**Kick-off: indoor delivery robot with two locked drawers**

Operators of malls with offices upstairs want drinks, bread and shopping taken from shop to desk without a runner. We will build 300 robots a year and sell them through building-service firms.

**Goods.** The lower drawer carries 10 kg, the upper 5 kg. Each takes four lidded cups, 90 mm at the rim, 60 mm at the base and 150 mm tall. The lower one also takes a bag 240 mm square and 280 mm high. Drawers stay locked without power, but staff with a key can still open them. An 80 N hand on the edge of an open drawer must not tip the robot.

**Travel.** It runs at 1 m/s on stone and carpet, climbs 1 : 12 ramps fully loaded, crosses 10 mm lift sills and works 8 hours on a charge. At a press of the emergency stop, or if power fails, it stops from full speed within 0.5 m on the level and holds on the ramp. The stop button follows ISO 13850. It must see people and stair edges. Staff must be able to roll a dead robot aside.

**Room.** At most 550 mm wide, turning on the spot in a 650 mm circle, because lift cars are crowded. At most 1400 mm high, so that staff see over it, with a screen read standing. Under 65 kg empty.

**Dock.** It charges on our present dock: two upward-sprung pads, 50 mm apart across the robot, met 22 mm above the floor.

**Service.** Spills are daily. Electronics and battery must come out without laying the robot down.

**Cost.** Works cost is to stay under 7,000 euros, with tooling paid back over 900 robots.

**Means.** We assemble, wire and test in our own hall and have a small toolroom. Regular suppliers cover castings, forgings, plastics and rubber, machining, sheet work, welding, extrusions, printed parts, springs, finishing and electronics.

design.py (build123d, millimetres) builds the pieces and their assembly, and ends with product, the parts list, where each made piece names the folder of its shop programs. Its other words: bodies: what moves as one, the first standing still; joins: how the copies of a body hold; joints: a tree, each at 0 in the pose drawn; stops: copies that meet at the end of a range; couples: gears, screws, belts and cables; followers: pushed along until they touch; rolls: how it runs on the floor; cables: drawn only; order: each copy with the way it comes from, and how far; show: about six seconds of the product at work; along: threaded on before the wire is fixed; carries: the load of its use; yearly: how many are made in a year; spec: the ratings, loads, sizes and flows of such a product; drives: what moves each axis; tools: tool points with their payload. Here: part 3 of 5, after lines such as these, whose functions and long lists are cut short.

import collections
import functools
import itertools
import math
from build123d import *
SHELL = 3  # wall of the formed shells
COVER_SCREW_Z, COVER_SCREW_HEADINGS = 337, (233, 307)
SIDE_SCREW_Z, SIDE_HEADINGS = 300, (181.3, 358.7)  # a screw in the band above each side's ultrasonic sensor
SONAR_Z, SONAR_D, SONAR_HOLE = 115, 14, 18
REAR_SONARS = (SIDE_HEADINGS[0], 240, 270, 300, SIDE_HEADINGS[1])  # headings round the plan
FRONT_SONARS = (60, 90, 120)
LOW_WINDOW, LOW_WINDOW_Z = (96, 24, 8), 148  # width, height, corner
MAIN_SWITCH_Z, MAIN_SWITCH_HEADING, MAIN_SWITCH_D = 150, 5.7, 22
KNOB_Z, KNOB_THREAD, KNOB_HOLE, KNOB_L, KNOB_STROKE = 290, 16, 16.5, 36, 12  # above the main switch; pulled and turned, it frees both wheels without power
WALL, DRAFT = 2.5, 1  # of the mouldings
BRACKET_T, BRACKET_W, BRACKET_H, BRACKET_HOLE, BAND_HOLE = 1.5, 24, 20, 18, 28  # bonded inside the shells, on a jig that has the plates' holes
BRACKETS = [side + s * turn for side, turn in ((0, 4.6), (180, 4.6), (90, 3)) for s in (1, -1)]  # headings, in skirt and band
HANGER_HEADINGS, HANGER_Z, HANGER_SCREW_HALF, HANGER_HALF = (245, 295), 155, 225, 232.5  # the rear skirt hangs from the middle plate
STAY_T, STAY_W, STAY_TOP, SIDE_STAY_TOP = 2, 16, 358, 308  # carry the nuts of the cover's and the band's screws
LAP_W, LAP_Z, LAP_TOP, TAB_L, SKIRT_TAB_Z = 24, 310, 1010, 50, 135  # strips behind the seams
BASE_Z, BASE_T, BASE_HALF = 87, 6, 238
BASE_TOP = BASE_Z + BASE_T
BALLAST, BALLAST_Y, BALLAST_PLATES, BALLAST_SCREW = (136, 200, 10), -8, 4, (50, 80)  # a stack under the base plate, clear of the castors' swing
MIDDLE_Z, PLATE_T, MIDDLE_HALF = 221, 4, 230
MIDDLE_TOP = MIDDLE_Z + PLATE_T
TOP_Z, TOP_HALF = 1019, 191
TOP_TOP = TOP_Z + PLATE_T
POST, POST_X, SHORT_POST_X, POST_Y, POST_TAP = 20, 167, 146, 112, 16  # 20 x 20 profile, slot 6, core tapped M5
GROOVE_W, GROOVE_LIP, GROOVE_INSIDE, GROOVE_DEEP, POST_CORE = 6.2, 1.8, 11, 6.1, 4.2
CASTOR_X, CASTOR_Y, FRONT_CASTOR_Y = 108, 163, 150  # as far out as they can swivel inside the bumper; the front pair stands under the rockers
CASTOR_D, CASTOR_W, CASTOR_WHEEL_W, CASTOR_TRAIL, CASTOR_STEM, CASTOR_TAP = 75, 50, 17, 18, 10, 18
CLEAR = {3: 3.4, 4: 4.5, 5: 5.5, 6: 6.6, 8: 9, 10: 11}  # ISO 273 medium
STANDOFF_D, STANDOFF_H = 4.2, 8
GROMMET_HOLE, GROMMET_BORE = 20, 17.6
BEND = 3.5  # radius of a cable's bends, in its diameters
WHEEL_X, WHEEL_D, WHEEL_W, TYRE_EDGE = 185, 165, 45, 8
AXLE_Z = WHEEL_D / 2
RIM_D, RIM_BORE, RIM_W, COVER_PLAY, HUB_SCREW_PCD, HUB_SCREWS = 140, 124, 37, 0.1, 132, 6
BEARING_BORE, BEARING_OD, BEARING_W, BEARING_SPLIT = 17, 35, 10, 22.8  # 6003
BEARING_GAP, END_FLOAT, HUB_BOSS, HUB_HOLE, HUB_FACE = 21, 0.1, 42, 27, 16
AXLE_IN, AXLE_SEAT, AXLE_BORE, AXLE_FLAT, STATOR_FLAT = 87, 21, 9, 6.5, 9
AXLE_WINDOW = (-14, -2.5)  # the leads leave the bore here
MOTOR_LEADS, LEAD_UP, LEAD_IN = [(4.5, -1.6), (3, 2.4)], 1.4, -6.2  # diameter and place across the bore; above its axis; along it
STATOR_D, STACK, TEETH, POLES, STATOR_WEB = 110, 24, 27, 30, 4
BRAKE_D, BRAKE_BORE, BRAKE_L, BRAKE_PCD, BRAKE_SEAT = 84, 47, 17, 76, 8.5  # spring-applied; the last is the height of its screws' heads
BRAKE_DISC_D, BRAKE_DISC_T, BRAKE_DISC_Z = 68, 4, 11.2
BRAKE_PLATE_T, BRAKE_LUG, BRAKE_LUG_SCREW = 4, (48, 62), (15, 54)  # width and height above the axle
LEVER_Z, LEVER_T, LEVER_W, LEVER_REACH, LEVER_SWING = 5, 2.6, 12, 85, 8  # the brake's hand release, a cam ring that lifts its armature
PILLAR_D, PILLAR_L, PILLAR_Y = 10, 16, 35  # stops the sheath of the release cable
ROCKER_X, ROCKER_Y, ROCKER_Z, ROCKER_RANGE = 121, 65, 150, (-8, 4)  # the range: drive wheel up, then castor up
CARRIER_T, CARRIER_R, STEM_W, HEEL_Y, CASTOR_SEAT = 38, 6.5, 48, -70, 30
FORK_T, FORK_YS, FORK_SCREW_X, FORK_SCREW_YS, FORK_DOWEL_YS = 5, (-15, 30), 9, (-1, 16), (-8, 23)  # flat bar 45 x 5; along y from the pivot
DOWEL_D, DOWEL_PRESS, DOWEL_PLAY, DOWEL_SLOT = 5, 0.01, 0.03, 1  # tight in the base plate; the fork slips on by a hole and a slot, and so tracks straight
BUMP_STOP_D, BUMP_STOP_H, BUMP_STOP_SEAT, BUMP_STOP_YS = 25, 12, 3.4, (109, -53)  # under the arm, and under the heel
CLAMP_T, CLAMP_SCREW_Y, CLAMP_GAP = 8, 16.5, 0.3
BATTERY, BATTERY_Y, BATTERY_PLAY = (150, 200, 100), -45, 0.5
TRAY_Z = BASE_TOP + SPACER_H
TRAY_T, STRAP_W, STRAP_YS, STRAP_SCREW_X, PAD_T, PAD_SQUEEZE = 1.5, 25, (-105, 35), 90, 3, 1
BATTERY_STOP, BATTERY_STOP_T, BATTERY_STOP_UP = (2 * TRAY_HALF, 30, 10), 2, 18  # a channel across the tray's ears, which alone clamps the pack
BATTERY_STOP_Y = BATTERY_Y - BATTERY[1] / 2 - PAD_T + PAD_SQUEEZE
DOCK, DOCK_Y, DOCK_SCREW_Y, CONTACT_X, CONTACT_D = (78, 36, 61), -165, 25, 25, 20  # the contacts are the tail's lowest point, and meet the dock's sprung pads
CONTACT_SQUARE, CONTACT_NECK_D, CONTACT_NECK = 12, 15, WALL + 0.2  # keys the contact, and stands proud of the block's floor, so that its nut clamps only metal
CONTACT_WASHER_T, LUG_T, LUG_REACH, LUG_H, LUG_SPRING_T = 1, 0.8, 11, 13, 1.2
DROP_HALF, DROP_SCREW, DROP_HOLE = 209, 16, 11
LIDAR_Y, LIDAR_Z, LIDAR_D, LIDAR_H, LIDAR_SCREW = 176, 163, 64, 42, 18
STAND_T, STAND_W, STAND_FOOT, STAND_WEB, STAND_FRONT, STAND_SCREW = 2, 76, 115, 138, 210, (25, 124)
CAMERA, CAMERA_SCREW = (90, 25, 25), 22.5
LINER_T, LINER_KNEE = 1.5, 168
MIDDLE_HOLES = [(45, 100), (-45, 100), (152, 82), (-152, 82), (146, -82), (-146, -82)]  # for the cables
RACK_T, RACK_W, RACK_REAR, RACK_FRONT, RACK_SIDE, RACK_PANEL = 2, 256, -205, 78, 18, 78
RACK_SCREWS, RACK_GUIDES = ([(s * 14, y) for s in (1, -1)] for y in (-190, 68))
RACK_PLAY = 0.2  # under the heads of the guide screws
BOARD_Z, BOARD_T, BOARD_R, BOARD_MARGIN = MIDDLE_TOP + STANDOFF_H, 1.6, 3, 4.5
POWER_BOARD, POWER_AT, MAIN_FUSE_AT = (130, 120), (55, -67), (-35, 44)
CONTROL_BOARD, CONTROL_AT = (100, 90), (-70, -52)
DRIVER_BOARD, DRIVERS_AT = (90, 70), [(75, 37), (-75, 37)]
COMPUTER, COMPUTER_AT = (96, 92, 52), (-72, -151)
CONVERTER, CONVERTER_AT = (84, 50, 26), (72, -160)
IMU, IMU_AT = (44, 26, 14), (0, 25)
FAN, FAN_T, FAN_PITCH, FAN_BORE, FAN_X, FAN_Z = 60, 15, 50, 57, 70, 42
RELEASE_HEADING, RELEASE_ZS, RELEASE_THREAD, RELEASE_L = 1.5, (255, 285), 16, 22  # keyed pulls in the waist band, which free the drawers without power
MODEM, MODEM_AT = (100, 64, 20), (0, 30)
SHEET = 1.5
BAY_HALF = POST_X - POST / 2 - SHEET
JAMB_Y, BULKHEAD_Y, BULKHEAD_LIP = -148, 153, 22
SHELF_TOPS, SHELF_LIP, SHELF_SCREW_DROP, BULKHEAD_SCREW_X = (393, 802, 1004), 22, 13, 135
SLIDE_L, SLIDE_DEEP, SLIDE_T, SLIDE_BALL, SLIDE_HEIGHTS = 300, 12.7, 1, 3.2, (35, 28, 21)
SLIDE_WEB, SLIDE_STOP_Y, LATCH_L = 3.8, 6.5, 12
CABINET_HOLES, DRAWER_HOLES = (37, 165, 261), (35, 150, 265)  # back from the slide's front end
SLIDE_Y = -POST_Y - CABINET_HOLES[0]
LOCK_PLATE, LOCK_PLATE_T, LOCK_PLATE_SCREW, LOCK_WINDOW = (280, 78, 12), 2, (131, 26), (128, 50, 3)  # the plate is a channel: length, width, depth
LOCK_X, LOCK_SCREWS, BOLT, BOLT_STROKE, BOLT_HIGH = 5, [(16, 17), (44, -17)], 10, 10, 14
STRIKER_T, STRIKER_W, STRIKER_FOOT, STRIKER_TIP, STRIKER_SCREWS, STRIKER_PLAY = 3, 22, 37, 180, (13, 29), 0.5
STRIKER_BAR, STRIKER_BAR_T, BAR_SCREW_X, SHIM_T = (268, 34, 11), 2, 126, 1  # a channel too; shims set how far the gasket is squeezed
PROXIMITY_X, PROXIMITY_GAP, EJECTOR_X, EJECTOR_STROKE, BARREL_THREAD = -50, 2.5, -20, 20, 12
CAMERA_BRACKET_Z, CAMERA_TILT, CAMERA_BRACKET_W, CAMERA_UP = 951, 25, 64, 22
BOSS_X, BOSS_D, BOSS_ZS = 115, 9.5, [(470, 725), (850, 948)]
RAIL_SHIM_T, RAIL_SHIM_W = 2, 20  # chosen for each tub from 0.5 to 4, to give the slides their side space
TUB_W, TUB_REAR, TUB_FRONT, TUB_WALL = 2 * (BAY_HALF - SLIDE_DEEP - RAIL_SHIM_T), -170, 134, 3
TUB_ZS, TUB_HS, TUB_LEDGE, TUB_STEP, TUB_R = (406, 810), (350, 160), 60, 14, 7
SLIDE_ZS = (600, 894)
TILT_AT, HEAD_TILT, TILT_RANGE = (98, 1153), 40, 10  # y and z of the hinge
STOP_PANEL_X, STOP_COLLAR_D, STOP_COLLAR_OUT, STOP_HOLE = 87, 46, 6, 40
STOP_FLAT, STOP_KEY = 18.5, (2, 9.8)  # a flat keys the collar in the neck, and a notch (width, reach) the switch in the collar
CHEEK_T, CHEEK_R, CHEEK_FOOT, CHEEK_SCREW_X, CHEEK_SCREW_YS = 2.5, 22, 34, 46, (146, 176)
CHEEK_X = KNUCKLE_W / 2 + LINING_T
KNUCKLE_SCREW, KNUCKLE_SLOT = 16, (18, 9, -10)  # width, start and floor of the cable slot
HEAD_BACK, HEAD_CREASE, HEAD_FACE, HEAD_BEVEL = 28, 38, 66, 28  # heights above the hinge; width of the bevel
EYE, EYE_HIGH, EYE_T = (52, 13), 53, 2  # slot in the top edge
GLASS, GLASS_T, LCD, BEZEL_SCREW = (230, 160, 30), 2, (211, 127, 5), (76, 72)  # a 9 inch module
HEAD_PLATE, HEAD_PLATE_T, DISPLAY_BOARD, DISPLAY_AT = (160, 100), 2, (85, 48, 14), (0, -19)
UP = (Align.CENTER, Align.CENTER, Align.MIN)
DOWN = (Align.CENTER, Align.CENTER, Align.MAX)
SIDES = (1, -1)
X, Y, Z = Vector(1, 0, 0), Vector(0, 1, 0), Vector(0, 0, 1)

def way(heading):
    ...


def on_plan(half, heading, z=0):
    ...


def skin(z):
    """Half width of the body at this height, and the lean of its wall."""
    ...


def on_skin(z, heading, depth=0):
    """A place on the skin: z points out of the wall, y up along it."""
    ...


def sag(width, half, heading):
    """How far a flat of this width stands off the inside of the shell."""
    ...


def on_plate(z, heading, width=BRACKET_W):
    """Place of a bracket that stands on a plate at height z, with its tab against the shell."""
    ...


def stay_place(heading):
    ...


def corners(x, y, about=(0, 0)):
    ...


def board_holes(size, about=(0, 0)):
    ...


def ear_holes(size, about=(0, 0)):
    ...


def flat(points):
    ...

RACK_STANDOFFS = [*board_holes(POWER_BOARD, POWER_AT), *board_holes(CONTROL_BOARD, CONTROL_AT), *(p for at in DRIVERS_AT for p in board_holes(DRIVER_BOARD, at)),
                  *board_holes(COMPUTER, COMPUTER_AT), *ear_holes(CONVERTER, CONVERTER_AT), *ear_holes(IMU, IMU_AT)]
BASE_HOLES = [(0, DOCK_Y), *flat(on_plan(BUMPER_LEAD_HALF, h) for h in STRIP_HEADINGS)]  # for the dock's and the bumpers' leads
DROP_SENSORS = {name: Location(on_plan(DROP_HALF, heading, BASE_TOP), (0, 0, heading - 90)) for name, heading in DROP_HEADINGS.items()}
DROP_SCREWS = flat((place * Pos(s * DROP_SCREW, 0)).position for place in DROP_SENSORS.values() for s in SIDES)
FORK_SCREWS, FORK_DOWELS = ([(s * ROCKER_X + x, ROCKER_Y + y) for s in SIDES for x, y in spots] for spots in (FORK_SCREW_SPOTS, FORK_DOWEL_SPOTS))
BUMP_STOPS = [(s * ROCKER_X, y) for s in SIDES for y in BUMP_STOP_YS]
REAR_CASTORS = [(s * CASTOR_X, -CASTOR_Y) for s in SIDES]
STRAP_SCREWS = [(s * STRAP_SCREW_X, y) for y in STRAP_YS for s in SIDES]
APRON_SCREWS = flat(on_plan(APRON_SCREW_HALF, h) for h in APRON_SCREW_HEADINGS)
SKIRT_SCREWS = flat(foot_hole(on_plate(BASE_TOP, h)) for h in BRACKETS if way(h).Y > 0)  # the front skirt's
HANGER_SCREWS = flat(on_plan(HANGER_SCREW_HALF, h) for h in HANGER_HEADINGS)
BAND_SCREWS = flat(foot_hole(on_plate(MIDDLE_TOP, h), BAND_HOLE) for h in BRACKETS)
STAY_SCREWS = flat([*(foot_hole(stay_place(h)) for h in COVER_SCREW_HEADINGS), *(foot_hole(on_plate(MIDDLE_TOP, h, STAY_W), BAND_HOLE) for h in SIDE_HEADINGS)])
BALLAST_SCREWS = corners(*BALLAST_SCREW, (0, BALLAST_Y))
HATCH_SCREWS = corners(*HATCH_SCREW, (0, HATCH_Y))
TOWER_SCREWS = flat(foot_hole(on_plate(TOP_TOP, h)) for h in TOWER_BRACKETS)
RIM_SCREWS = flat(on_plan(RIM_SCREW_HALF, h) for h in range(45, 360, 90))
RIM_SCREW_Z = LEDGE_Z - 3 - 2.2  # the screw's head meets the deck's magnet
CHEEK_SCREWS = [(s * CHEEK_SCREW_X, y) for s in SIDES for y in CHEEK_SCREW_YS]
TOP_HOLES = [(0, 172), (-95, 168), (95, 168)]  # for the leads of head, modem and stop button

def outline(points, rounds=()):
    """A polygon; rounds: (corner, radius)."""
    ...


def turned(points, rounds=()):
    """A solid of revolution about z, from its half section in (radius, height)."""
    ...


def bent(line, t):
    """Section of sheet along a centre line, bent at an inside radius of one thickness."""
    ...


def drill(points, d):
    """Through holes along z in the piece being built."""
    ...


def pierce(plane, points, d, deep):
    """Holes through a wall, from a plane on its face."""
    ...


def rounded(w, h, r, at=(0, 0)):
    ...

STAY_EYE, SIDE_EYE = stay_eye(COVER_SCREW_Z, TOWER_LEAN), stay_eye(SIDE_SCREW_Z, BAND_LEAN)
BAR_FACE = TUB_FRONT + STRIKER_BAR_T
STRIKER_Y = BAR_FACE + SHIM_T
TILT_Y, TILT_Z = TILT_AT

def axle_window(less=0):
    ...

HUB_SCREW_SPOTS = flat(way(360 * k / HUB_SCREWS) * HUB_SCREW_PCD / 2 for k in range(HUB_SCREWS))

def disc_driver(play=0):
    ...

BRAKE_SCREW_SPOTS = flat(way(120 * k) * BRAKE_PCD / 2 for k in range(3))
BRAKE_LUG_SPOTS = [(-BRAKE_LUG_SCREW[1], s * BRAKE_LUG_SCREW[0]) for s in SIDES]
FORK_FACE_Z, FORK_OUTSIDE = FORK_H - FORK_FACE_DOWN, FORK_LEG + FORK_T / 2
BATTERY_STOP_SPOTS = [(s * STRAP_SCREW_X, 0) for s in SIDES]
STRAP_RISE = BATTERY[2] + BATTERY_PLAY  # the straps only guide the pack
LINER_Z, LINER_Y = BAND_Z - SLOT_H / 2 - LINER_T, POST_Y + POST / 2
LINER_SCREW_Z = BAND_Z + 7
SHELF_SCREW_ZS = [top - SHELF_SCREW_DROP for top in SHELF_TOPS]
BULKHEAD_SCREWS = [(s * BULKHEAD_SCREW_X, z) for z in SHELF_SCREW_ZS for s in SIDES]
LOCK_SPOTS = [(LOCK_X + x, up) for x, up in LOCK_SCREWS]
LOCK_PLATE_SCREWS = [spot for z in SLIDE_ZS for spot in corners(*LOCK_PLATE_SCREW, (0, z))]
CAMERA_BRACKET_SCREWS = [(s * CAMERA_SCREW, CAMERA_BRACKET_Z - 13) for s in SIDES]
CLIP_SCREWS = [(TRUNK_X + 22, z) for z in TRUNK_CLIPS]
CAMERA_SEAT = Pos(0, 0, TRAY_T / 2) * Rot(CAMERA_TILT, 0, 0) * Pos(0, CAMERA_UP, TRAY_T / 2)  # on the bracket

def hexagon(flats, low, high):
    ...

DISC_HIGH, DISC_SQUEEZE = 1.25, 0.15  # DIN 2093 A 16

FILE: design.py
def make_bump_stop():
    """Its screw bears on a steel washer, moulded in at the foot of the recess."""
    r = BUMP_STOP_D / 2
    with BuildPart() as stop:
        add(turned([(CLEAR[5] / 2, 0), (r, 0), (r - 2, BUMP_STOP_H), (5.2, BUMP_STOP_H), (5.2, BUMP_STOP_SEAT), (CLEAR[5] / 2, BUMP_STOP_SEAT)], [(2, 1)]))
    return stop.part


def make_lug():
    """A right-angled ring terminal; its barrel stands toward -x."""
    barrel = 2.6
    with BuildPart() as lug:
        with BuildSketch(Plane.XZ):
            add(bent([(0, LUG_T / 2), (barrel - LUG_REACH - LUG_T / 2, LUG_T / 2), (barrel - LUG_REACH - LUG_T / 2, LUG_H / 2)], LUG_T))
        extrude(amount=2, both=True)
        Cylinder(5, LUG_T, align=UP)
        with Locations((-LUG_REACH, 0, LUG_H)):
            Cylinder(barrel, 8, align=DOWN)
        Hole(5.3 / 2)
    return lug.part


def make_grommet(t=PLATE_T):
    """A nylon snap bushing, with its barb on four fingers."""
    r, bore, lip, tip = GROMMET_HOLE / 2 - 0.05, GROMMET_BORE / 2, 12, -t - 2.5
    with BuildPart() as grommet:
        add(turned([(bore, 1.5), (lip, 1.5), (lip, 0), (r, 0), (r, -t - 0.05), (r + 0.5, -t - 0.05), (r - 0.3, tip), (bore, tip)], [(0, 0.8)]))
        with PolarLocations(r, 4):
            Box(4, 1.5, -tip, align=DOWN, mode=Mode.SUBTRACT)
    return grommet.part


CLIP_BORE = 20


def make_cable_clip():
    """A P-clip on z = 0, with its screw at the origin; the cables run along y."""
    with BuildPart() as clip:
        with BuildSketch(Plane.XZ):
            with Locations((22, CLIP_BORE / 2 + 1.5)):
                Circle(CLIP_BORE / 2 + 1.5)
            add(rounded(29, 3, 0, (7.5, 1.5)))
            with Locations((22, CLIP_BORE / 2 + 1.5)):
                Circle(CLIP_BORE / 2, mode=Mode.SUBTRACT)
        extrude(amount=6, both=True)
        Hole(CLEAR[4] / 2)
    return clip.part


# ---- Castor: the stem's collar seats at z = 0, and the wheels trail toward +x
CASTOR_AXLE = Location((CASTOR_TRAIL, 0, CASTOR_D / 2 - BASE_Z), (90, 0, 0))


def make_castor_stem():
    with BuildPart() as stem:
        add(turned([(0, -36), (CASTOR_STEM / 2, -36), (CASTOR_STEM / 2, 14), (CASTOR_STEM / 2 - 1, 15), (0, 15)]))
        add(hexagon(16, -3, 0))
    return stem.part


def make_castor_hood():
    gap = CASTOR_W - 2 * CASTOR_WHEEL_W
    with BuildPart() as hood:
        with BuildSketch(Plane.XZ):
            with Locations((CASTOR_TRAIL, CASTOR_D / 2 - BASE_Z)):
                Circle(CASTOR_D / 2 + 3)
                Rectangle(3 * CASTOR_D, 3 * CASTOR_D, rotation=35, align=(Align.CENTER, Align.MAX), mode=Mode.SUBTRACT)
        extrude(amount=CASTOR_W / 2 - 0.5, both=True)
        with Locations((0, 0, -3)):
            Cylinder(gap / 2 + 1.5, CASTOR_D / 2, align=DOWN)
        with Locations(CASTOR_AXLE):
            Cylinder(0.3 * CASTOR_D, gap)
            with Locations(*[(0, 0, s * (CASTOR_W + gap) / 4) for s in SIDES]):
                Cylinder(CASTOR_D / 2 + 1, CASTOR_WHEEL_W, mode=Mode.SUBTRACT)
            Cylinder(3, CASTOR_W - 8)
        Cylinder(CASTOR_STEM / 2 + 0.1, 36.2, align=DOWN, mode=Mode.SUBTRACT)
    return hood.part


def make_castor_wheel():
    """z along its axle, from the castor's middle plane."""
    r, inner, outer = CASTOR_D / 2, CASTOR_W / 2 - CASTOR_WHEEL_W + 0.2, CASTOR_W / 2
    with BuildPart() as wheel:
        add(turned([(3.1, inner), (r, inner), (r, outer), (27, outer), (27, outer - 1.5), (9, outer - 1.5), (9, outer), (0, outer), (0, outer - 3.9), (3.1, outer - 3.9)], [(1, 2.5), (2, 2.5)]))
    return wheel.part


# ---- Frameless outer-rotor motor and its encoder
YOKE = (30, 36)  # radii


def make_stator():
    with BuildPart() as stator:
        with BuildSketch():
            Circle(YOKE[1])
            with PolarLocations((YOKE[1] + STATOR_D / 2) / 2 - 1, TEETH):
                Rectangle(STATOR_D / 2 - YOKE[1] - 1, 4.4)
            with PolarLocations(STATOR_D / 2 - 1.5, TEETH):
                Rectangle(2.5, 10)
            Circle(YOKE[0], mode=Mode.SUBTRACT)
        extrude(amount=STACK / 2, both=True)
        Cylinder(YOKE[0], STATOR_WEB)
        with Locations((0, 0, -STATOR_WEB / 2)):
            Cylinder(16, 10, align=UP)
        with BuildSketch():  # keyed by the axle's flat, and bonded with retaining compound
            Circle(AXLE_SEAT / 2 + 0.02)
            with Locations((STATOR_FLAT + 0.02, 0)):
                Rectangle(5, AXLE_SEAT, align=(Align.MIN, Align.CENTER), mode=Mode.SUBTRACT)
        extrude(amount=STACK, both=True, mode=Mode.SUBTRACT)
    return stator.part


def make_winding():
    with BuildPart() as winding:
        with BuildSketch(Plane.YZ.offset(YOKE[1] + 1), mode=Mode.PRIVATE) as coil:
            RectangleRounded(8.2, STACK + 6, 3)
            Rectangle(4.4, STACK, mode=Mode.SUBTRACT)
        with PolarLocations(0, TEETH):
            add(Solid.extrude(coil.sketch.face(), (14, 0, 0)))
        add(turned([(YOKE[0] - 4, -3), (YOKE[0] - 4, -STACK / 2 - 2.5), (YOKE[1] + 2, -STACK / 2 - 2.5), (YOKE[1] + 2, -STACK / 2 - 0.5), (YOKE[0] - 0.5, -STACK / 2 - 0.5), (YOKE[0] - 0.5, -3)]))  # terminal ring with the Hall sensors
    return winding.part


def make_magnet_ring():
    with BuildPart() as rotor:
        with BuildSketch():
            Circle(RIM_BORE / 2 - 0.03)
            Circle(RIM_BORE / 2 - 3.5, mode=Mode.SUBTRACT)
            with PolarLocations(STATOR_D / 2 + 2.2, POLES):
                Rectangle(3.2, 10)
        extrude(amount=STACK / 2, both=True)
    return rotor.part


def make_encoder_reader():
    """Bonded to the stator's web, facing the ring."""
    with BuildPart() as reader:
        with Locations((-22, 0, -STATOR_WEB / 2)):
            Box(6, 12, BEARING_GAP / 2 - STATOR_WEB / 2 - 0.8, align=DOWN)
    return reader.part


def make_potting():
    """Fills the axle's bore and window round the leads, and keeps water out of the motor."""
    with BuildPart() as potting:
        with Locations((0, 0, -AXLE_IN)):
            Cylinder(AXLE_BORE / 2 - 0.02, AXLE_IN + AXLE_WINDOW[0] + 4, align=UP)
        with BuildSketch(Plane.YZ):
            add(axle_window(0.02))
        extrude(amount=BEARING_BORE / 2 - 1.5)
        for d, side in MOTOR_LEADS:
            r = BEND * d
            with BuildLine(Plane.XZ.offset(-side)):
                FilletPolyline((2 * r + AXLE_SEAT, LEAD_IN), (-LEAD_UP, LEAD_IN), (-LEAD_UP, -AXLE_IN - 1), radius=r)
            with BuildSketch(Plane.XY.offset(-AXLE_IN - 1)):
                with Locations((-LEAD_UP, side)):
                    Circle(d / 2)
            sweep(mode=Mode.SUBTRACT)
    return potting.part


LEVER_BORE, LEVER_TOOTH = BRAKE_D - 2, (37, 5)  # the tooth's radius and half angle


def lever_sector(inner, half_angle):
    """A sector of a ring, about the brake's top."""
    with BuildSketch() as sector:
        add(outline([(0, 0), *flat(way(180 + s * half_angle) * BRAKE_D for s in SIDES)]))
        Circle(BRAKE_D / 2, mode=Mode.INTERSECT)
        Circle(inner, mode=Mode.SUBTRACT)
    return sector.sketch


def make_brake_body():
    """Magnet, springs, armature and counter plate; the magnet's back lies on z = 0."""
    room, low, high = BRAKE_DISC_D / 2 + 0.3, BRAKE_DISC_Z - 0.1, BRAKE_DISC_Z + BRAKE_DISC_T + 0.1
    bore, r, groove, lever = BRAKE_BORE / 2, BRAKE_D / 2, LEVER_BORE / 2 - 0.1, (LEVER_Z - 0.1, LEVER_Z + LEVER_T + 0.1)
    with BuildPart() as brake:
        add(turned([(bore, 0), (r, 0), (r, lever[0]), (groove, lever[0]), (groove, lever[1]), (r, lever[1]), (r, BRAKE_L), (bore, BRAKE_L), (bore, high), (room, high), (room, low), (bore, low)]))
        with BuildSketch(Plane.XY.offset(lever[0])):  # the ends of this notch stop the lever
            add(lever_sector(LEVER_TOOTH[0] - 0.2, LEVER_TOOTH[1] + LEVER_SWING))
        extrude(amount=lever[1] - lever[0], mode=Mode.SUBTRACT)
        drill(BRAKE_SCREW_SPOTS, CLEAR[4])
        with Locations(*[(x, y, BRAKE_SEAT) for x, y in BRAKE_SCREW_SPOTS]):
            Cylinder(4.5, BRAKE_L, align=UP, mode=Mode.SUBTRACT)
    return brake.part


def make_brake_lever():
    with BuildPart() as lever:
        with BuildSketch(Plane.XY.offset(LEVER_Z)):
            Circle(BRAKE_D / 2 + 3)
            with Locations((-LEVER_REACH / 2, 0)):
                SlotCenterToCenter(LEVER_REACH, LEVER_W)
            Circle(LEVER_BORE / 2, mode=Mode.SUBTRACT)
            add(lever_sector(*LEVER_TOOTH))
        extrude(amount=LEVER_T)
        drill([(-LEVER_REACH, 0)], 4)  # for the cable's nipple
    return lever.part


PILLAR_EYE, PILLAR_TAP, BOWDEN_HOLE = BRAKE_PLATE_T + LEVER_Z + LEVER_T / 2, 8, 3.2


def make_cable_pillar():
    with BuildPart() as pillar:
        Cylinder(PILLAR_D / 2, PILLAR_L, align=UP)
        Cylinder(2.5, PILLAR_TAP, align=UP, mode=Mode.SUBTRACT)
        pierce(Plane.YZ, [(0, PILLAR_EYE)], BOWDEN_HOLE, PILLAR_D)
    return pillar.part


KNOB_FLANGE, KNOB_STEM, KNOB_COLLAR, KNOB_CABLE = 3, 6, (-18, -15), 3.5


def make_knob_body():
    """Its flange lies on the skin, toward +z; the tail holds the switch and stops both sheaths."""
    r, room, guide, stop = KNOB_THREAD / 2, 5.6, KNOB_STEM / 2 + 0.05, KNOB_COLLAR[1] + KNOB_STROKE
    with BuildPart() as barrel:
        add(turned([(0, -KNOB_L), (r - 0.6, -KNOB_L), (r - 0.6, -12), (r, -12), (r, 0), (r + 3, 0), (r + 2, KNOB_FLANGE), (guide, KNOB_FLANGE), (guide, stop), (room, stop), (room, KNOB_COLLAR[0] - 1), (0, KNOB_COLLAR[0] - 1)]))
        with Locations(*[(0, s * KNOB_CABLE, -KNOB_L) for s in SIDES]):
            Cylinder(BOWDEN_HOLE / 2, KNOB_L + KNOB_COLLAR[0], align=UP, mode=Mode.SUBTRACT)
    return barrel.part


def make_knob():
    stem, (low, high), foot = KNOB_STEM / 2, KNOB_COLLAR, KNOB_FLANGE
    with BuildPart() as knob:
        add(turned([(0, low), (5.5, low), (5.5, high), (stem, high), (stem, foot), (6, foot), (6, foot + 9), (14, foot + 11), (14, foot + 17), (0, foot + 17)], [(7, 1.5), (8, 3)]))
    return knob.part


def make_brake_disc():
    with BuildPart() as disc:
        with BuildSketch():
            Circle(BRAKE_DISC_D / 2)
            add(disc_driver(0.2), mode=Mode.SUBTRACT)
        extrude(amount=BRAKE_DISC_T)
    return disc.part


def make_hub_cap():
    with BuildPart() as cap:
        add(turned([(0, 1.5), (HUB_HOLE / 2 + 2, 1.5), (HUB_HOLE / 2 + 2, 0), (HUB_HOLE / 2 - 0.05, 0), (HUB_HOLE / 2 - 0.05, -1.6), (HUB_HOLE / 2 - 1.2, -1.6), (HUB_HOLE / 2 - 1.2, 0.3), (0, 0.3)], [(1, 1)]))
    return cap.part


# ---- Ball slide: the cabinet rail's back lies on z = 0, its front end at x = 0, and the drawer opens toward +x
def rail(height, web, lip, turned_in, back, front):
    t, low = SLIDE_T, min(web, lip)
    with BuildPart() as channel:
        with BuildSketch(Plane.YZ.offset(back)):
            with Locations((0, low)):
                Rectangle(height, abs(lip - web), align=(Align.CENTER, Align.MIN))
            with Locations((0, low + (t if web < lip else -t))):
                Rectangle(height - 2 * t - 2 * turned_in, abs(lip - web), align=(Align.CENTER, Align.MIN), mode=Mode.SUBTRACT)
            with Locations((0, (web + lip) / 2)):
                Rectangle(height - 2 * t, abs(lip - web) - 2 * t, mode=Mode.SUBTRACT)
        extrude(amount=front - back)
        fillet(channel.edges().filter_by(Axis.X).group_by(Axis.Z)[0 if web < lip else -1], t)
    return channel.part


def ball_rows(x, outer, inner):
    return [Location((x, s * (outer + inner - 2 * SLIDE_T) / 4, 7.6), (0, 90, 0)) for s in SIDES]


def stop_lug(front, low, high, long=2):
    with Locations((front - long / 2, SLIDE_STOP_Y, low)):
        Box(long, 3.5, high - low, align=UP)


def make_cabinet_rail():
    with BuildPart() as cabinet:
        add(rail(SLIDE_HEIGHTS[0], 0, SLIDE_DEEP - 1.8, 1.5, -SLIDE_L, 0))
        with Locations(*ball_rows(-SLIDE_L / 2, *SLIDE_HEIGHTS[:2])):
            Cylinder(SLIDE_BALL / 2 + 0.02, SLIDE_L + 1, mode=Mode.SUBTRACT)
        with Locations((-SLIDE_L + SLIDE_T / 2, 0, 0)):
            Box(SLIDE_T, SLIDE_HEIGHTS[0] / 3, SLIDE_DEEP - 3, align=UP)  # the stop at the back
        stop_lug(0, SLIDE_T, SLIDE_WEB - 0.6)
        drill([(-x, 0) for x in CABINET_HOLES], CLEAR[4])
    return cabinet.part

def make_middle_rail():
    with BuildPart() as middle:
        add(rail(SLIDE_HEIGHTS[1], SLIDE_WEB, SLIDE_DEEP - 1.6, 1.5, 3 - SLIDE_L, -1))
        drill([(-x, 0) for x in CABINET_HOLES], 10)  # lets the cabinet's screws through
        with Locations(*ball_rows(-0.74 * SLIDE_L, *SLIDE_HEIGHTS[:2]), *ball_rows(-0.26 * SLIDE_L, *SLIDE_HEIGHTS[1:])):
            Cylinder(SLIDE_BALL / 2, 0.44 * SLIDE_L)
        stop_lug(-2 - SLIDE_L / 2, SLIDE_T + 0.6, SLIDE_WEB)
    return middle.part


def make_slide_latch():
    """Stops the drawer; pressed aside, it lets the drawer off its slides."""
    with BuildPart() as latch:
        stop_lug(-2, SLIDE_WEB + SLIDE_T, 8.5, LATCH_L)
    return latch.part


def make_drawer_rail():
    with BuildPart() as drawer:
        add(rail(SLIDE_HEIGHTS[2], SLIDE_DEEP, 5.5, 0, 3 - SLIDE_L, 0))
        with Locations(*ball_rows(-SLIDE_L / 2, *SLIDE_HEIGHTS[1:])):
            Cylinder(SLIDE_BALL / 2 + 0.02, SLIDE_L + 1, mode=Mode.SUBTRACT)
        stop_lug(-2 - LATCH_L - SLIDE_L / 2, 6.5, SLIDE_DEEP - SLIDE_T)
        drill([(-x, 0) for x in DRAWER_HOLES], CLEAR[4])
    return drawer.part


# ---- Lock: the flange lies on z = 0, the case runs toward -x, and the bolt shoots toward +x
LOCK_L = 54


def make_lock_case():
    with BuildPart() as case:
        with Locations((-LOCK_L / 2, 0, 0)):
            Box(LOCK_L, 44, 1.5, align=UP)
            Box(LOCK_L, 24, 2 * BOLT_HIGH - 1, align=UP)
        with Locations((0, 0, BOLT_HIGH)):
            Box(2 * (12 + BOLT_STROKE), BOLT + 0.2, BOLT + 0.2, mode=Mode.SUBTRACT)
            Cylinder(2.1, 2 * LOCK_L, rotation=(0, 90, 0), mode=Mode.SUBTRACT)
        drill([(-x, y) for x, y in LOCK_SCREWS], CLEAR[4])
    return case.part


def make_lock_bolt():
    low, high = BOLT_HIGH - BOLT / 2, BOLT_HIGH + BOLT / 2
    with BuildPart() as bolt:
        with BuildSketch(Plane.XZ):  # the striker runs up the bevel as the drawer shuts
            add(outline([(-12, low), (1.5, low), (BOLT_STROKE, high - 1), (BOLT_STROKE, high), (-12, high)]))
        extrude(amount=BOLT / 2, both=True)
        with Locations(Location((-12, 0, BOLT_HIGH), (0, -90, 0))):
            Cylinder(2, LOCK_L - 12 - BOLT_STROKE - 2, align=UP)  # the release cable's wire is hooked here
    return bolt.part


def make_release_pull():
    """Its flange lies on the skin, toward +z; the key draws the cable."""
    r = RELEASE_THREAD / 2
    with BuildPart() as pull:
        add(turned([(0, -RELEASE_L), (r - 1, -RELEASE_L), (r - 1, -12), (r, -12), (r, 0), (r + 2, 0), (r + 1, 2), (r - 2, 2), (r - 2, 3), (0, 3)]))
        with Locations((0, 0, 3)):
            Box(2, 8, 6, mode=Mode.SUBTRACT)  # keyway
    return pull.part


EJECTOR_OUT, EJECTOR_L = BULKHEAD_Y - LOCK_PLATE_T - BAR_FACE, 38


def make_ejector_body():
    """Its collar lies on z = 0, inside the bay; the pin points to +z."""
    r = BARREL_THREAD / 2
    with BuildPart() as barrel:
        add(turned([(0, -EJECTOR_L), (r, -EJECTOR_L), (r, 0), (r + 2, 0), (r + 2, 3), (3.05, 3), (3.05, 3 - EJECTOR_L), (0, 3 - EJECTOR_L)]))
    return barrel.part


def make_ejector_pin():
    with BuildPart() as pin:
        add(turned([(0, 7 - EJECTOR_L), (3, 7 - EJECTOR_L), (3, EJECTOR_OUT - 4), (6, EJECTOR_OUT - 4), (6, EJECTOR_OUT), (0, EJECTOR_OUT)], [(4, 1.5)]))
    return pin.part


PROXIMITY_L = 14


def make_proximity_switch():
    r, nose = BARREL_THREAD / 2, EJECTOR_OUT - PROXIMITY_GAP
    with BuildPart() as switch:
        add(turned([(0, -PROXIMITY_L), (r, -PROXIMITY_L), (r, 0), (r + 2, 0), (r + 2, 3), (r - 0.5, 3), (r - 0.5, nose), (0, nose)]))
    return switch.part


# ---- Electric units
BATTERY_SOCKET, BATTERY_SOCKET_AT = (30, 16, 20), (30, 80)  # on its rear face
BATTERY_HANDLE, BATTERY_HANDLE_Z = (110, 34, 8), 50  # width, reach, bar


def make_battery():
    with BuildPart() as pack:
        Box(*BATTERY, align=UP)
        fillet(pack.edges(), 4)
        with Locations((BATTERY_SOCKET_AT[0], -(BATTERY[1] + BATTERY_SOCKET[1]) / 2, BATTERY_SOCKET_AT[1])):
            Box(*BATTERY_SOCKET)
        wide, reach, bar = BATTERY_HANDLE
        with BuildSketch(Plane((0, -BATTERY[1] / 2, BATTERY_HANDLE_Z))):
            RectangleRounded(wide, 2 * reach, 2 * bar)
            RectangleRounded(wide - 2 * bar, 2 * (reach - bar), bar, mode=Mode.SUBTRACT)
        extrude(amount=bar / 2, both=True)
    return pack.part


def flanged_case(size, holes, inset):
    """A case on a 2 mm flange with its screw holes."""
    with BuildPart() as case:
        with BuildSketch():
            RectangleRounded(size[0], size[1], 3)
        extrude(amount=2)
        with BuildSketch():
            RectangleRounded(size[0] - 2 * inset, size[1], 3)
        extrude(amount=size[2])
        drill(holes, CLEAR[3])
    return case.part


def make_computer():
    with BuildPart() as computer:
        add(flanged_case(COMPUTER, board_holes(COMPUTER), 9))
        with Locations((0, -22, COMPUTER[2])):  # fins
            with GridLocations(7, 0, 10, 1):
                Box(4, 48, 12, align=DOWN, mode=Mode.SUBTRACT)
        with Locations(*[(x, y, COMPUTER[2]) for x, y in COMPUTER_PORTS]):
            Box(9, 7, 2, align=UP)
    return computer.part


COMPUTER_PORTS = [(x, y) for y in (36, 16) for x in (-27, -9, 9, 27)]


def make_converter():
    with BuildPart() as converter:
        add(flanged_case(CONVERTER, ear_holes(CONVERTER), 9))
        with Locations((0, -10, CONVERTER[2])):
            with GridLocations(7, 0, 8, 1):
                Box(4, 30, 6, align=DOWN, mode=Mode.SUBTRACT)
    return converter.part


def make_inertial_unit():
    return flanged_case(IMU, ear_holes(IMU), 9)


def make_modem():
    with BuildPart() as modem:
        add(flanged_case(MODEM, ear_holes(MODEM), 9))
        with Locations(*[Location((x, -MODEM[1] / 2, MODEM[2] / 2 + 2), (90, 0, 0)) for x in AERIAL_XS]):
            Cylinder(3, 7, align=UP)  # SMA sockets
    return modem.part


AERIAL_XS = (-28, 0, 28)


def make_aerial():
    with BuildPart() as aerial:
        add(turned([(3, 0), (4.5, 0), (4.5, 20), (3.2, 80), (0, 80), (0, 7), (3, 7)], [(3, 2)]))
    return aerial.part


def make_fan_frame():
    with BuildPart() as frame:
        with BuildSketch():
            RectangleRounded(FAN, FAN, 4)
            Circle(FAN_BORE / 2, mode=Mode.SUBTRACT)
        extrude(amount=FAN_T)
        with BuildSketch():
            Circle(14.5)
            with PolarLocations(21.5, 3):
                Rectangle(15.5, 3)
        extrude(amount=2.4)
        Cylinder(4, 10, align=UP)
        drill(corners(FAN_PITCH / 2, FAN_PITCH / 2), 4.3)
    return frame.part


def make_fan_rotor():
    with BuildPart() as rotor:
        add(turned([(4.05, 3), (14.5, 3), (14.5, FAN_T - 1), (0, FAN_T - 1), (0, 10), (4.05, 10)]))
        with PolarLocations(20.5, 7):
            with Locations((0, 0, 8.5)):
                Box(13.5, 12, 1, rotation=(40, 0, 0))
    return rotor.part


def make_lidar():
    r = LIDAR_D / 2
    with BuildPart() as lidar:
        add(turned([(0, 0), (r, 0), (r, 19), (r - 3, 19), (r - 5, 36), (r - 3, 36), (r - 3, LIDAR_H), (0, LIDAR_H)], [(6, 3)]))
        with Locations(*corners(LIDAR_SCREW, LIDAR_SCREW)):
            Cylinder(1.5, 6, align=UP, mode=Mode.SUBTRACT)
    return lidar.part


def make_depth_camera():
    """Its back lies on z = 0; it looks along +z."""
    with BuildPart() as camera:
        with BuildSketch():
            RectangleRounded(CAMERA[0], CAMERA[1], 10)
        extrude(amount=CAMERA[2])
        with Locations(*[(x, 0, CAMERA[2]) for x in (-32, -17, 3, 33)]):
            Hole(4, 1)
        with Locations(*[(s * CAMERA_SCREW, 0) for s in SIDES]):
            Cylinder(1.5, 6, align=UP, mode=Mode.SUBTRACT)
    return camera.part


SONAR_L = 16


def make_sonar():
    with BuildPart() as sonar:
        add(turned([(0, 0.5), (SONAR_D / 2, 0.5), (SONAR_D / 2, -SONAR_L), (0, -SONAR_L)], [(1, 0.8)]))
    return sonar.part


def make_sonar_sleeve():
    r, bore = SONAR_HOLE / 2, SONAR_D / 2 - 0.2
    with BuildPart() as sleeve:
        add(turned([(bore, 0.6), (r + 0.5, 0.6), (r + 0.5, 0), (r, 0), (r, -6), (r - 0.6, -7), (bore, -7)]))
    return sleeve.part


DROP_SENSOR = (2 * DROP_SCREW + 2 * BOARD_MARGIN, 14, 12)


def make_drop_sensor():
    with BuildPart() as sensor:
        add(flanged_case(DROP_SENSOR, ear_holes(DROP_SENSOR), 9))
        Cylinder(4, 3, align=DOWN)  # lens
    return sensor.part


def make_dock_receiver():
    with BuildPart() as receiver:
        Box(24, 14, 10, align=UP)
        fillet(receiver.edges().filter_by(Axis.Y), 2)
    return receiver.part


MAIN_SWITCH_L = 32


def make_main_switch():
    r = MAIN_SWITCH_D / 2
    with BuildPart() as switch:
        add(turned([(0, -MAIN_SWITCH_L), (r - 1, -MAIN_SWITCH_L), (r - 1, -12), (r, -12), (r, 0), (r + 3, 0), (r + 2, 2), (r - 3, 2), (r - 3, 3), (0, 3)]))
        with Locations((0, 0, 3)):
            Box(2, 9, 6, mode=Mode.SUBTRACT)  # keyway
    return switch.part


def make_stop_body():
    """16 mm stop button; the collar seats at z = 0, and the two contact blocks lie behind."""
    with BuildPart() as housing:
        add(turned([(0, -9.5), (8, -9.5), (8, 0), (10, 0), (10, 5), (6.7, 5), (6.7, 0), (0, 0)], [(4, 1.2)]))
        with Locations((8, 0, 0)):
            Box(2, STOP_KEY[0] - 0.2, 1.8, align=DOWN)  # its lug against turning
    return housing.part


def make_stop_contacts():
    with BuildPart() as contacts:
        with Locations((0, 0, -12.5)):
            Box(20, 20, 6)
        fillet(contacts.edges().filter_by(Axis.Z), 2)
        with Locations((0, 0, -15.5)):
            with GridLocations(8.8, 0, 2, 1):
                Box(8.5, 17.8, 12.5, align=DOWN)
        with Locations(*[(x, y, -28) for x, y in corners(4.4, 6.7)]):  # solder tabs
            Box(2.8, 0.5, 6, align=DOWN)
    return contacts.part


def make_stop_head():
    with BuildPart() as head:
        add(turned([(0, 4.2), (6.6, 4.2), (6.6, 13), (15, 13), (15, 27), (0, 27)], [(3, 1.5), (4, 5)]))
    return head.part


def make_speaker():
    """Its rim lies on z = 0; the magnet points to +z."""
    with BuildPart() as speaker:
        add(turned([(0, 2), (8, 2.2), (17.4, 0.7), (17.4, 0), (20, 0), (20, 1.2), (16.3, 3), (8.5, 3), (8.5, 5.5), (0, 5.5)]))
    return speaker.part


def make_touchscreen():
    """The back of the cover glass lies on z = 0."""
    with BuildPart() as screen:
        with BuildSketch():
            RectangleRounded(*GLASS)
        extrude(amount=GLASS_T)
        with BuildSketch():
            RectangleRounded(LCD[0], LCD[1], 2)
        extrude(amount=-LCD[2])
    return screen.part


def make_display_computer():
    with BuildPart() as module:
        add(flanged_case(DISPLAY_BOARD, board_holes(DISPLAY_BOARD), 9))
    return module.part


def make_head_camera():
    with BuildPart() as camera:
        with BuildSketch():
            SlotOverall(EYE[0] - 10, EYE[1] - 3)
        extrude(amount=-8)
        Hole(3, 1)
    return camera.part


# ---- Where the copies stand
FLIP = Rot(180, 0, 0)
HALF_TURNS = [Rot(0, 0, 0), Rot(0, 0, 180)]  # right, left


def level(points, z, turn=Location()):
    return [Pos(x, y, z) * turn for x, y in points]


def facing(at, z_dir, x_dir=None):
    return Location(Plane(origin=at, x_dir=x_dir, z_dir=z_dir))


def on_each(places, *offsets):
    return [place * offset for place in places for offset in offsets]


def on_bulkhead(points, out=0, side=1):
    """On its outer face (1), or on the face inside the bay (-1)."""
    return [facing((x, BULKHEAD_Y + (SHEET if side > 0 else 0) + side * out, z), Y * side, X * -side) for x, z in points]


def on_posts(x, heights):
    """On the inner faces of the tall posts; x points up."""
    return [facing((s * x, y, z), X * -s, Z) for z in heights for s in SIDES for y in (POST_Y, -POST_Y)]


def on_pivot(x):
    return facing((x, TILT_Y, TILT_Z), X * math.copysign(1, x), Y)


def pane(z):
    return Pos(0, -0.9 - SHELL / 2, 0) * on_skin(z, 90, SHELL / 2)


def strip_place(z, heading):
    return on_skin(z, heading, 2 * SHELL + sag(LAP_W, skin(z)[0], heading))


CASTORS = level([at for s, rear in zip(SIDES, REAR_CASTORS) for at in ((s * ROCKER_X, FRONT_CASTOR_Y), rear)], BASE_Z, Rot(0, 0, -90))  # front and rear on the right, then on the left
CARRIERS = level([(s * ROCKER_X, 0) for s in SIDES], AXLE_Z)
ROCKER_PIVOTS = [facing((s * ROCKER_X, ROCKER_Y, ROCKER_Z), X * s, Y) for s in SIDES]
PILLARS = [facing((s * (ROCKER_X + CARRIER_T / 2), PILLAR_Y, AXLE_Z + LEVER_REACH), X * s, Y) for s in SIDES]
HUBS = on_each(HALF_TURNS, facing((WHEEL_X, 0, AXLE_Z), X, -Z))
HUB_COVERS = on_each(HUBS, FLIP, Location())  # inner, outer
BRAKE_PLATES = on_each(HUBS, Pos(0, 0, ROCKER_X + CARRIER_T / 2 - WHEEL_X))
BRAKES = on_each(BRAKE_PLATES, Pos(0, 0, BRAKE_PLATE_T))
SONARS = [on_skin(SONAR_Z, heading) for heading in FRONT_SONARS + REAR_SONARS]
MAIN_SWITCH, KNOB = on_skin(MAIN_SWITCH_Z, MAIN_SWITCH_HEADING), on_skin(KNOB_Z, MAIN_SWITCH_HEADING, -0.15)
STAYS = [stay_place(heading) for heading in COVER_SCREW_HEADINGS]
SIDE_STAYS = [on_plate(MIDDLE_TOP, heading, STAY_W) for heading in SIDE_HEADINGS]
SKIRT_FEET = [on_plate(BASE_TOP, heading) for heading in sorted(BRACKETS, key=lambda h: way(h).Y < 0)]  # four in front; the rear two only rest on the base plate
HANGERS = [Location(on_plan(HANGER_SCREW_HALF, heading, MIDDLE_Z), (0, 0, heading)) for heading in HANGER_HEADINGS]
BATTERY_BAR = facing((0, BATTERY_STOP_Y, TRAY_Z + BATTERY_STOP_UP), -Y, X)
DOCK_PLACE = Pos(0, DOCK_Y, BASE_Z)
CONTACTS = on_each([DOCK_PLACE], *(turn * Pos(CONTACT_X, 0, -DOCK[2]) for turn in HALF_TURNS))
LUGS = on_each(CONTACTS, Pos(0, 0, CONTACT_NECK + CONTACT_WASHER_T))
FAN_PLACE = facing((FAN_X, RACK_REAR + RACK_T, MIDDLE_TOP + FAN_Z), Y, X)
LOW_CAMERA = facing((0, STAND_FRONT, LOW_WINDOW_Z), Y, X)
CAMERA_BRACKET = on_bulkhead([(0, CAMERA_BRACKET_Z)])[0]
SLIDES = [facing((s * BAY_HALF, SLIDE_Y, z), X * -s, -Y) for z in SLIDE_ZS for s in SIDES]
TUBS = [Pos(0, 0, z) for z in TUB_ZS]
LOCK_PLATES = on_bulkhead([(0, z) for z in SLIDE_ZS], side=-1)
LOCKS = on_bulkhead([(LOCK_X, z) for z in SLIDE_ZS], -SHEET)
BARS = [facing((0, TUB_FRONT, z), Y, X) for z in SLIDE_ZS]
STRIKER_SPOTS, BAR_SPOTS = [(x, 0) for x in STRIKER_SCREWS], [(s * BAR_SCREW_X, 0) for s in SIDES]
RELEASES = [on_skin(z, RELEASE_HEADING, -0.15) for z in RELEASE_ZS]
FAN_SCREWS = corners(FAN_PITCH / 2, FAN_PITCH / 2)
FRONT_BOSSES = [facing((s * BOSS_X, TUB_REAR, z), Y) for zs in BOSS_ZS for z in zs for s in SIDES]
HEAD = Location((0, TILT_Y, TILT_Z), (-HEAD_TILT, 0, 0))
STOP_BUTTON = on_pivot(STOP_PANEL_X)
WASHER_T, TUB_WASHER_T = 1.6, 0.8
WASHER_X = CHEEK_X + CHEEK_T
DISC_FITTED = DISC_HIGH - DISC_SQUEEZE
DISC_X = WASHER_X + WASHER_T
HEAD_FLOOR = HEAD_BACK + WALL
BOARDS_TOP = BOARD_Z + BOARD_T
CAMERA_SCREWS = [Pos(s * CAMERA_SCREW, 0) * FLIP for s in SIDES]
ORIGIN = [Location()]

# Button head screws, ISO 7380: thread, length, places. Every screw in metal is set with medium thread locker.
SCREWS = {
    "Fork screw": (6, 12, level(FORK_SCREWS, BASE_TOP + FORK_T)),
    "Bump stop screw": (5, 10, level(BUMP_STOPS, BASE_TOP + BUMP_STOP_SEAT)),
    "Short post foot screw": (5, 16, level(corners(SHORT_POST_X, POST_Y), BASE_Z, FLIP)),
    "Short post head screw": (5, 16, level(corners(SHORT_POST_X, POST_Y), MIDDLE_TOP)),
    "Tall post foot screw": (5, 16, level(corners(POST_X, POST_Y), MIDDLE_Z, FLIP)),
    "Tall post head screw": (5, 16, level(corners(POST_X, POST_Y), TOP_TOP)),
    "Brake screw": (4, 12, on_each(BRAKES, *level(BRAKE_SCREW_SPOTS, BRAKE_SEAT))),
    "Hub screw": (4, 12, on_each(HUB_COVERS, *level(HUB_SCREW_SPOTS, WHEEL_W / 2))),
    "Strap screw": (5, 25, level(STRAP_SCREWS, TRAY_Z + 2 * TRAY_T)),
    "Battery stop screw": (5, 8, on_each([BATTERY_BAR], *level(BATTERY_STOP_SPOTS, BATTERY_STOP_T))),
    "Contact block screw": (4, 8, on_each([DOCK_PLACE], *(Pos(0, s * DOCK_SCREW_Y, -3) * FLIP for s in SIDES))),
    "Drop sensor screw": (3, 6, level(DROP_SCREWS, BASE_TOP + 2)),
    "Stand screw": (4, 8, level([(s * STAND_SCREW[0], STAND_SCREW[1]) for s in SIDES], BASE_TOP + STAND_T)),
    "Lidar screw": (3, 6, level(corners(LIDAR_SCREW, LIDAR_SCREW, (0, LIDAR_Y)), LIDAR_Z - STAND_T, FLIP)),
    "Low camera screw": (3, 6, on_each([LOW_CAMERA * Pos(0, 0, -STAND_T)], *CAMERA_SCREWS)),
    "Liner screw": (4, 8, [facing((s * SHORT_POST_X, LINER_Y + 2 * LINER_T, LINER_SCREW_Z), Y) for s in SIDES]),
    "Bumper screw": (4, 8, level(APRON_SCREWS, BASE_Z - SHELL, FLIP)),
    "Skirt screw": (4, 12, level(SKIRT_SCREWS, BASE_Z, FLIP)),
    "Hanger screw": (4, 10, level(HANGER_SCREWS, MIDDLE_TOP)),
    "Ballast screw": (6, 50, level(BALLAST_SCREWS, BASE_Z - BALLAST_PLATES * BALLAST[2], FLIP)),
    "Hatch screw": (4, 6, level(HATCH_SCREWS, SHELF_TOPS[0] + SHEET)),
    "Rack screw": (4, 6, level(RACK_SCREWS, MIDDLE_TOP + RACK_T)),
    "Rack guide screw": (4, 8, level(RACK_GUIDES, MIDDLE_TOP + RACK_T + RACK_PLAY)),
    "Board screw": (3, 6, level(RACK_STANDOFFS[:16], BOARDS_TOP) + level(RACK_STANDOFFS[16:], BOARD_Z + 2)),
    "Fan screw": (4, 20, on_each([FAN_PLACE], *level(FAN_SCREWS, FAN_T))),
    "Shelf screw": (4, 8, on_posts(BAY_HALF - SHEET, SHELF_SCREW_ZS)),
    "Slide screw": (4, 8, on_posts(BAY_HALF - SLIDE_T, SLIDE_ZS)),
    "Bulkhead screw": (4, 6, on_bulkhead(BULKHEAD_SCREWS)),
    "Lock screw": (4, 6, on_each(LOCK_PLATES, *level(LOCK_SPOTS, -1.5, FLIP))),
    "Lock plate screw": (4, 6, on_bulkhead(LOCK_PLATE_SCREWS, LOCK_PLATE_T, -1)),
    "Bracket screw": (4, 6, on_bulkhead(CAMERA_BRACKET_SCREWS, TRAY_T)),
    "Clip screw": (4, 8, on_bulkhead(CLIP_SCREWS, 3)),
    "Top camera screw": (3, 6, on_each([CAMERA_BRACKET * CAMERA_SEAT * Pos(0, 0, -TRAY_T)], *CAMERA_SCREWS)),
    "Modem screw": (3, 6, level(ear_holes(MODEM, MODEM_AT), TOP_TOP + 2)),
    "Band screw": (4, 6, level(BAND_SCREWS, MIDDLE_TOP + BRACKET_T)),
    "Stay screw": (4, 6, level(STAY_SCREWS, MIDDLE_TOP + STAY_T)),
    "Side screw": (4, 8, on_each(SIDE_STAYS, SIDE_EYE * Pos(0, 0, SHELL + 0.15))),
    "Cover screw": (5, 8, on_each(STAYS, STAY_EYE * Pos(0, 0, SHELL + 0.3))),
    "Tower screw": (4, 6, level(TOWER_SCREWS, TOP_TOP + BRACKET_T)),
    "Rim screw": (4, 30, level(RIM_SCREWS, RIM_SCREW_Z)),
    "Cheek screw": (5, 10, level(CHEEK_SCREWS, TOP_TOP + CHEEK_T)),
    "Knuckle screw": (4, 12, on_each([HEAD], *level(corners(KNUCKLE_SCREW, KNUCKLE_SCREW), HEAD_FLOOR + HEAD_PLATE_T))),
    "Display screw": (3, 6, on_each([HEAD], *level(board_holes(DISPLAY_BOARD, DISPLAY_AT), HEAD_FLOOR + STANDOFF_H + 2))),
    "Rail screw": (4, 10, on_each(SLIDES, *(Pos(-x, 0, SLIDE_DEEP - SLIDE_T) * FLIP for x in DRAWER_HOLES))),
    "Front screw": (4, 10, on_each(FRONT_BOSSES, Pos(0, 0, TUB_WALL))),
    "Striker screw": (4, 12, on_each(BARS, *level(STRIKER_SPOTS, -TUB_WALL - TUB_WASHER_T, FLIP))),
    "Bar screw": (4, 8, on_each(BARS, *level(BAR_SPOTS, -TUB_WALL - TUB_WASHER_T, FLIP))),
}

PLACES = {
    **{name: places for name, (_, _, places) in SCREWS.items()},
    **dict.fromkeys(["Bumper carrier", "Front skirt", "Rear skirt", "Waist band", "Service cover", "Tower front", "Tower rear", "Top rim", "Lower front", "Upper front", "Neck front", "Neck rear"], ORIGIN),
    # Chassis
    "Base plate": [Pos(0, 0, BASE_Z)], "Ballast plate": [Pos(0, 0, BASE_Z - n * BALLAST[2]) for n in range(1, BALLAST_PLATES + 1)], "Middle plate": [Pos(0, 0, MIDDLE_Z)], "Top plate": [Pos(0, 0, TOP_Z)],
    "Short post": level(corners(SHORT_POST_X, POST_Y), BASE_TOP), "Tall post": level(corners(POST_X, POST_Y), MIDDLE_TOP),
    "Castor stem": CASTORS, "Castor hood": CASTORS, "Castor wheel": on_each(CASTORS, CASTOR_AXLE, CASTOR_AXLE * FLIP), "Castor nut": level(REAR_CASTORS, BASE_TOP),
    "Grommet": level(MIDDLE_HOLES, MIDDLE_TOP) + level(TOP_HOLES, TOP_TOP), "Base grommet": level(BASE_HOLES, BASE_TOP),
    # Hub motors and suspension
    **dict.fromkeys(["Axle", "Potting", "Stator", "Winding", "Encoder reader", "Magnet ring", "Wheel rim", "Tyre"], HUBS),
    "Brake cover": HUB_COVERS[::2], "Hub cover": HUB_COVERS[1::2], "Hub cap": on_each(HUBS, Pos(0, 0, WHEEL_W / 2)), "Encoder ring": on_each(HUB_COVERS[::2], Pos(0, 0, BEARING_GAP / 2)),
    **dict.fromkeys(["Bearing inner ring", "Bearing outer ring"], on_each(HUB_COVERS, Pos(0, 0, BEARING_GAP / 2))),
    "Carrier": CARRIERS, "Axle clamp": on_each(CARRIERS, Pos(0, 0, -AXLE_FLAT - CLAMP_T)),
    "Clamp screw": on_each(CARRIERS, *(Pos(0, s * CLAMP_SCREW_Y, -AXLE_FLAT - CLAMP_T) * FLIP for s in SIDES)),
    "Brake plate": BRAKE_PLATES, "Brake body": BRAKES, "Brake lever": BRAKES, "Brake disc": on_each(BRAKES, Pos(0, 0, BRAKE_DISC_Z)), "Brake plate screw": on_each(BRAKE_PLATES, *level(BRAKE_LUG_SPOTS, -CARRIER_T, FLIP)),
    "Cable pillar": PILLARS, "Pillar screw": on_each(PILLARS, Pos(0, 0, -CARRIER_T) * FLIP),
    "Bush": on_each(ROCKER_PIVOTS, *(turn * Pos(0, 0, CARRIER_T / 2) for turn in (Location(), FLIP))), "Rocker sleeve": ROCKER_PIVOTS,
    "Rocker bolt": on_each(ROCKER_PIVOTS, Pos(0, 0, FORK_OUTSIDE)), "Rocker nut": on_each(ROCKER_PIVOTS, FLIP * Pos(0, 0, FORK_OUTSIDE)),
    "Rocker fork": level([(s * ROCKER_X, ROCKER_Y) for s in SIDES], BASE_TOP), "Fork dowel": level(FORK_DOWELS, BASE_TOP - DOWEL_D), "Bump stop": level(BUMP_STOPS, BASE_TOP),
    # Battery, dock and low sensors
    "Tray spacer": level(STRAP_SCREWS, BASE_TOP), "Battery tray": [Pos(0, 0, TRAY_Z)], "Battery": [Pos(0, BATTERY_Y, TRAY_Z + TRAY_T)],
    "Battery strap": [Pos(0, y, TRAY_Z + TRAY_T + STRAP_RISE) for y in STRAP_YS],
    "Battery stop": [BATTERY_BAR], "Battery pad": [BATTERY_BAR * FLIP], "Tray nut": on_each([BATTERY_BAR], *level(BATTERY_STOP_SPOTS, -TRAY_T, FLIP)),
    "Contact block": [DOCK_PLACE], "Charging contact": CONTACTS, "Contact washer": on_each(CONTACTS, Pos(0, 0, CONTACT_NECK)), "Contact lug": LUGS,
    "Contact spring washer": on_each(LUGS, Pos(0, 0, LUG_T)), "Contact nut": on_each(LUGS, Pos(0, 0, LUG_T + LUG_SPRING_T)),
    "Drop sensor": list(DROP_SENSORS.values()),
    "Lidar stand": [Pos(0, 0, LIDAR_Z - STAND_T)], "Lidar": [Pos(0, LIDAR_Y, LIDAR_Z)], "Depth camera": [LOW_CAMERA, CAMERA_BRACKET * CAMERA_SEAT],
    "Slot wall": [Pos(0, 0, LINER_Z)], "Slot floor": [Pos(0, 0, LINER_Z)], "Liner nut": [facing((s * SHORT_POST_X, LINER_Y - GROOVE_LIP, LINER_SCREW_Z), Y, Z) for s in SIDES],
    # Control rack and radio
    "Control rack": [Pos(0, 0, MIDDLE_TOP)], "Rack standoff": level(RACK_STANDOFFS, MIDDLE_TOP),
    "Power board": level([POWER_AT], BOARD_Z), "Control board": level([CONTROL_AT], BOARD_Z), "Driver board": level(DRIVERS_AT, BOARD_Z),
    "Computer": level([COMPUTER_AT], BOARD_Z), "Converter": level([CONVERTER_AT], BOARD_Z), "Inertial unit": level([IMU_AT], BOARD_Z),
    "Fan frame": [FAN_PLACE], "Fan rotor": [FAN_PLACE], "Fan nut": on_each([FAN_PLACE], *level(FAN_SCREWS, -RACK_T, FLIP)),
    "Release pull": RELEASES, "Release nut": on_each(RELEASES, FLIP * Pos(0, 0, SHELL + 0.25)), "Modem": level([MODEM_AT], TOP_TOP),
    "Aerial": [facing((MODEM_AT[0] + x, MODEM_AT[1] - MODEM[1] / 2, TOP_TOP + MODEM[2] / 2 + 2), -Y) for x in AERIAL_XS],
    # Drawer bay
    "Right wall": [facing((BAY_HALF, 0, 0), X, Y)], "Left wall": [facing((-BAY_HALF, 0, 0), -X, -Y)], "Shelf": [Pos(0, 0, top - SHEET) for top in SHELF_TOPS[1:]],
    "Bay floor": [Pos(0, 0, SHELF_TOPS[0] - SHEET)], "Floor hatch": [Pos(0, 0, SHELF_TOPS[0])], "Hatch nut": level(HATCH_SCREWS, SHELF_TOPS[0] - SHEET, FLIP),
    "Slot nut": on_posts(POST_X - POST / 2 + GROOVE_LIP, sorted([*SHELF_SCREW_ZS, *SLIDE_ZS])),
    "Shelf nut": on_bulkhead(BULKHEAD_SCREWS, SHEET, -1), "Bulkhead": [facing((0, BULKHEAD_Y + SHEET, 0), -Y, X)],

    "Bulkhead nut": on_bulkhead(LOCK_PLATE_SCREWS) + on_bulkhead(CAMERA_BRACKET_SCREWS + CLIP_SCREWS, side=-1),
    "Cable clip": on_bulkhead(CLIP_SCREWS), "Camera bracket": [CAMERA_BRACKET],
    "Lock plate": LOCK_PLATES, "Lock nut": on_each(LOCK_PLATES, *level(LOCK_SPOTS, LOCK_PLATE_T)), "Lock case": LOCKS, "Lock bolt": LOCKS,
    **dict.fromkeys(["Ejector body", "Ejector pin"], on_each(LOCK_PLATES, Pos(EJECTOR_X, 0, LOCK_PLATE_T))), "Ejector nut": on_each(LOCK_PLATES, Pos(EJECTOR_X, 0) * FLIP),
    "Proximity switch": on_each(LOCK_PLATES, Pos(PROXIMITY_X, 0, LOCK_PLATE_T)), "Proximity nut": on_each(LOCK_PLATES, Pos(PROXIMITY_X, 0) * FLIP),
    "Drawer gasket": [facing((0, JAMB_Y, 0), -Y, X)],
    # Drawers
    **dict.fromkeys(["Cabinet rail", "Middle rail", "Slide latch", "Drawer rail"], SLIDES),
    "Rail shim": on_each(SLIDES, Pos(0, 0, SLIDE_DEEP)), "Rail nut": on_each(SLIDES, *(Pos(-x, 0, SLIDE_DEEP + RAIL_SHIM_T + TUB_WALL) for x in DRAWER_HOLES)),
    "Lower tub": TUBS[:1], "Upper tub": TUBS[1:], "Cup holder": on_each(TUBS, Pos(0, 0, TUB_WALL + TUB_LEDGE - SHEET)),
    "Striker bar": BARS, "Bar nut": on_each(BARS, *level(BAR_SPOTS, STRIKER_BAR_T)), "Tub washer": on_each(BARS, *level(STRIKER_SPOTS + BAR_SPOTS, -TUB_WALL, FLIP)),
    "Striker shim": on_each(BARS, Pos(0, 0, STRIKER_BAR_T)), "Striker": on_each(BARS, Pos(0, 0, STRIKER_Y - TUB_FRONT)), "Striker nut": on_each(BARS, *level(STRIKER_SPOTS, STRIKER_Y - TUB_FRONT + STRIKER_T)),
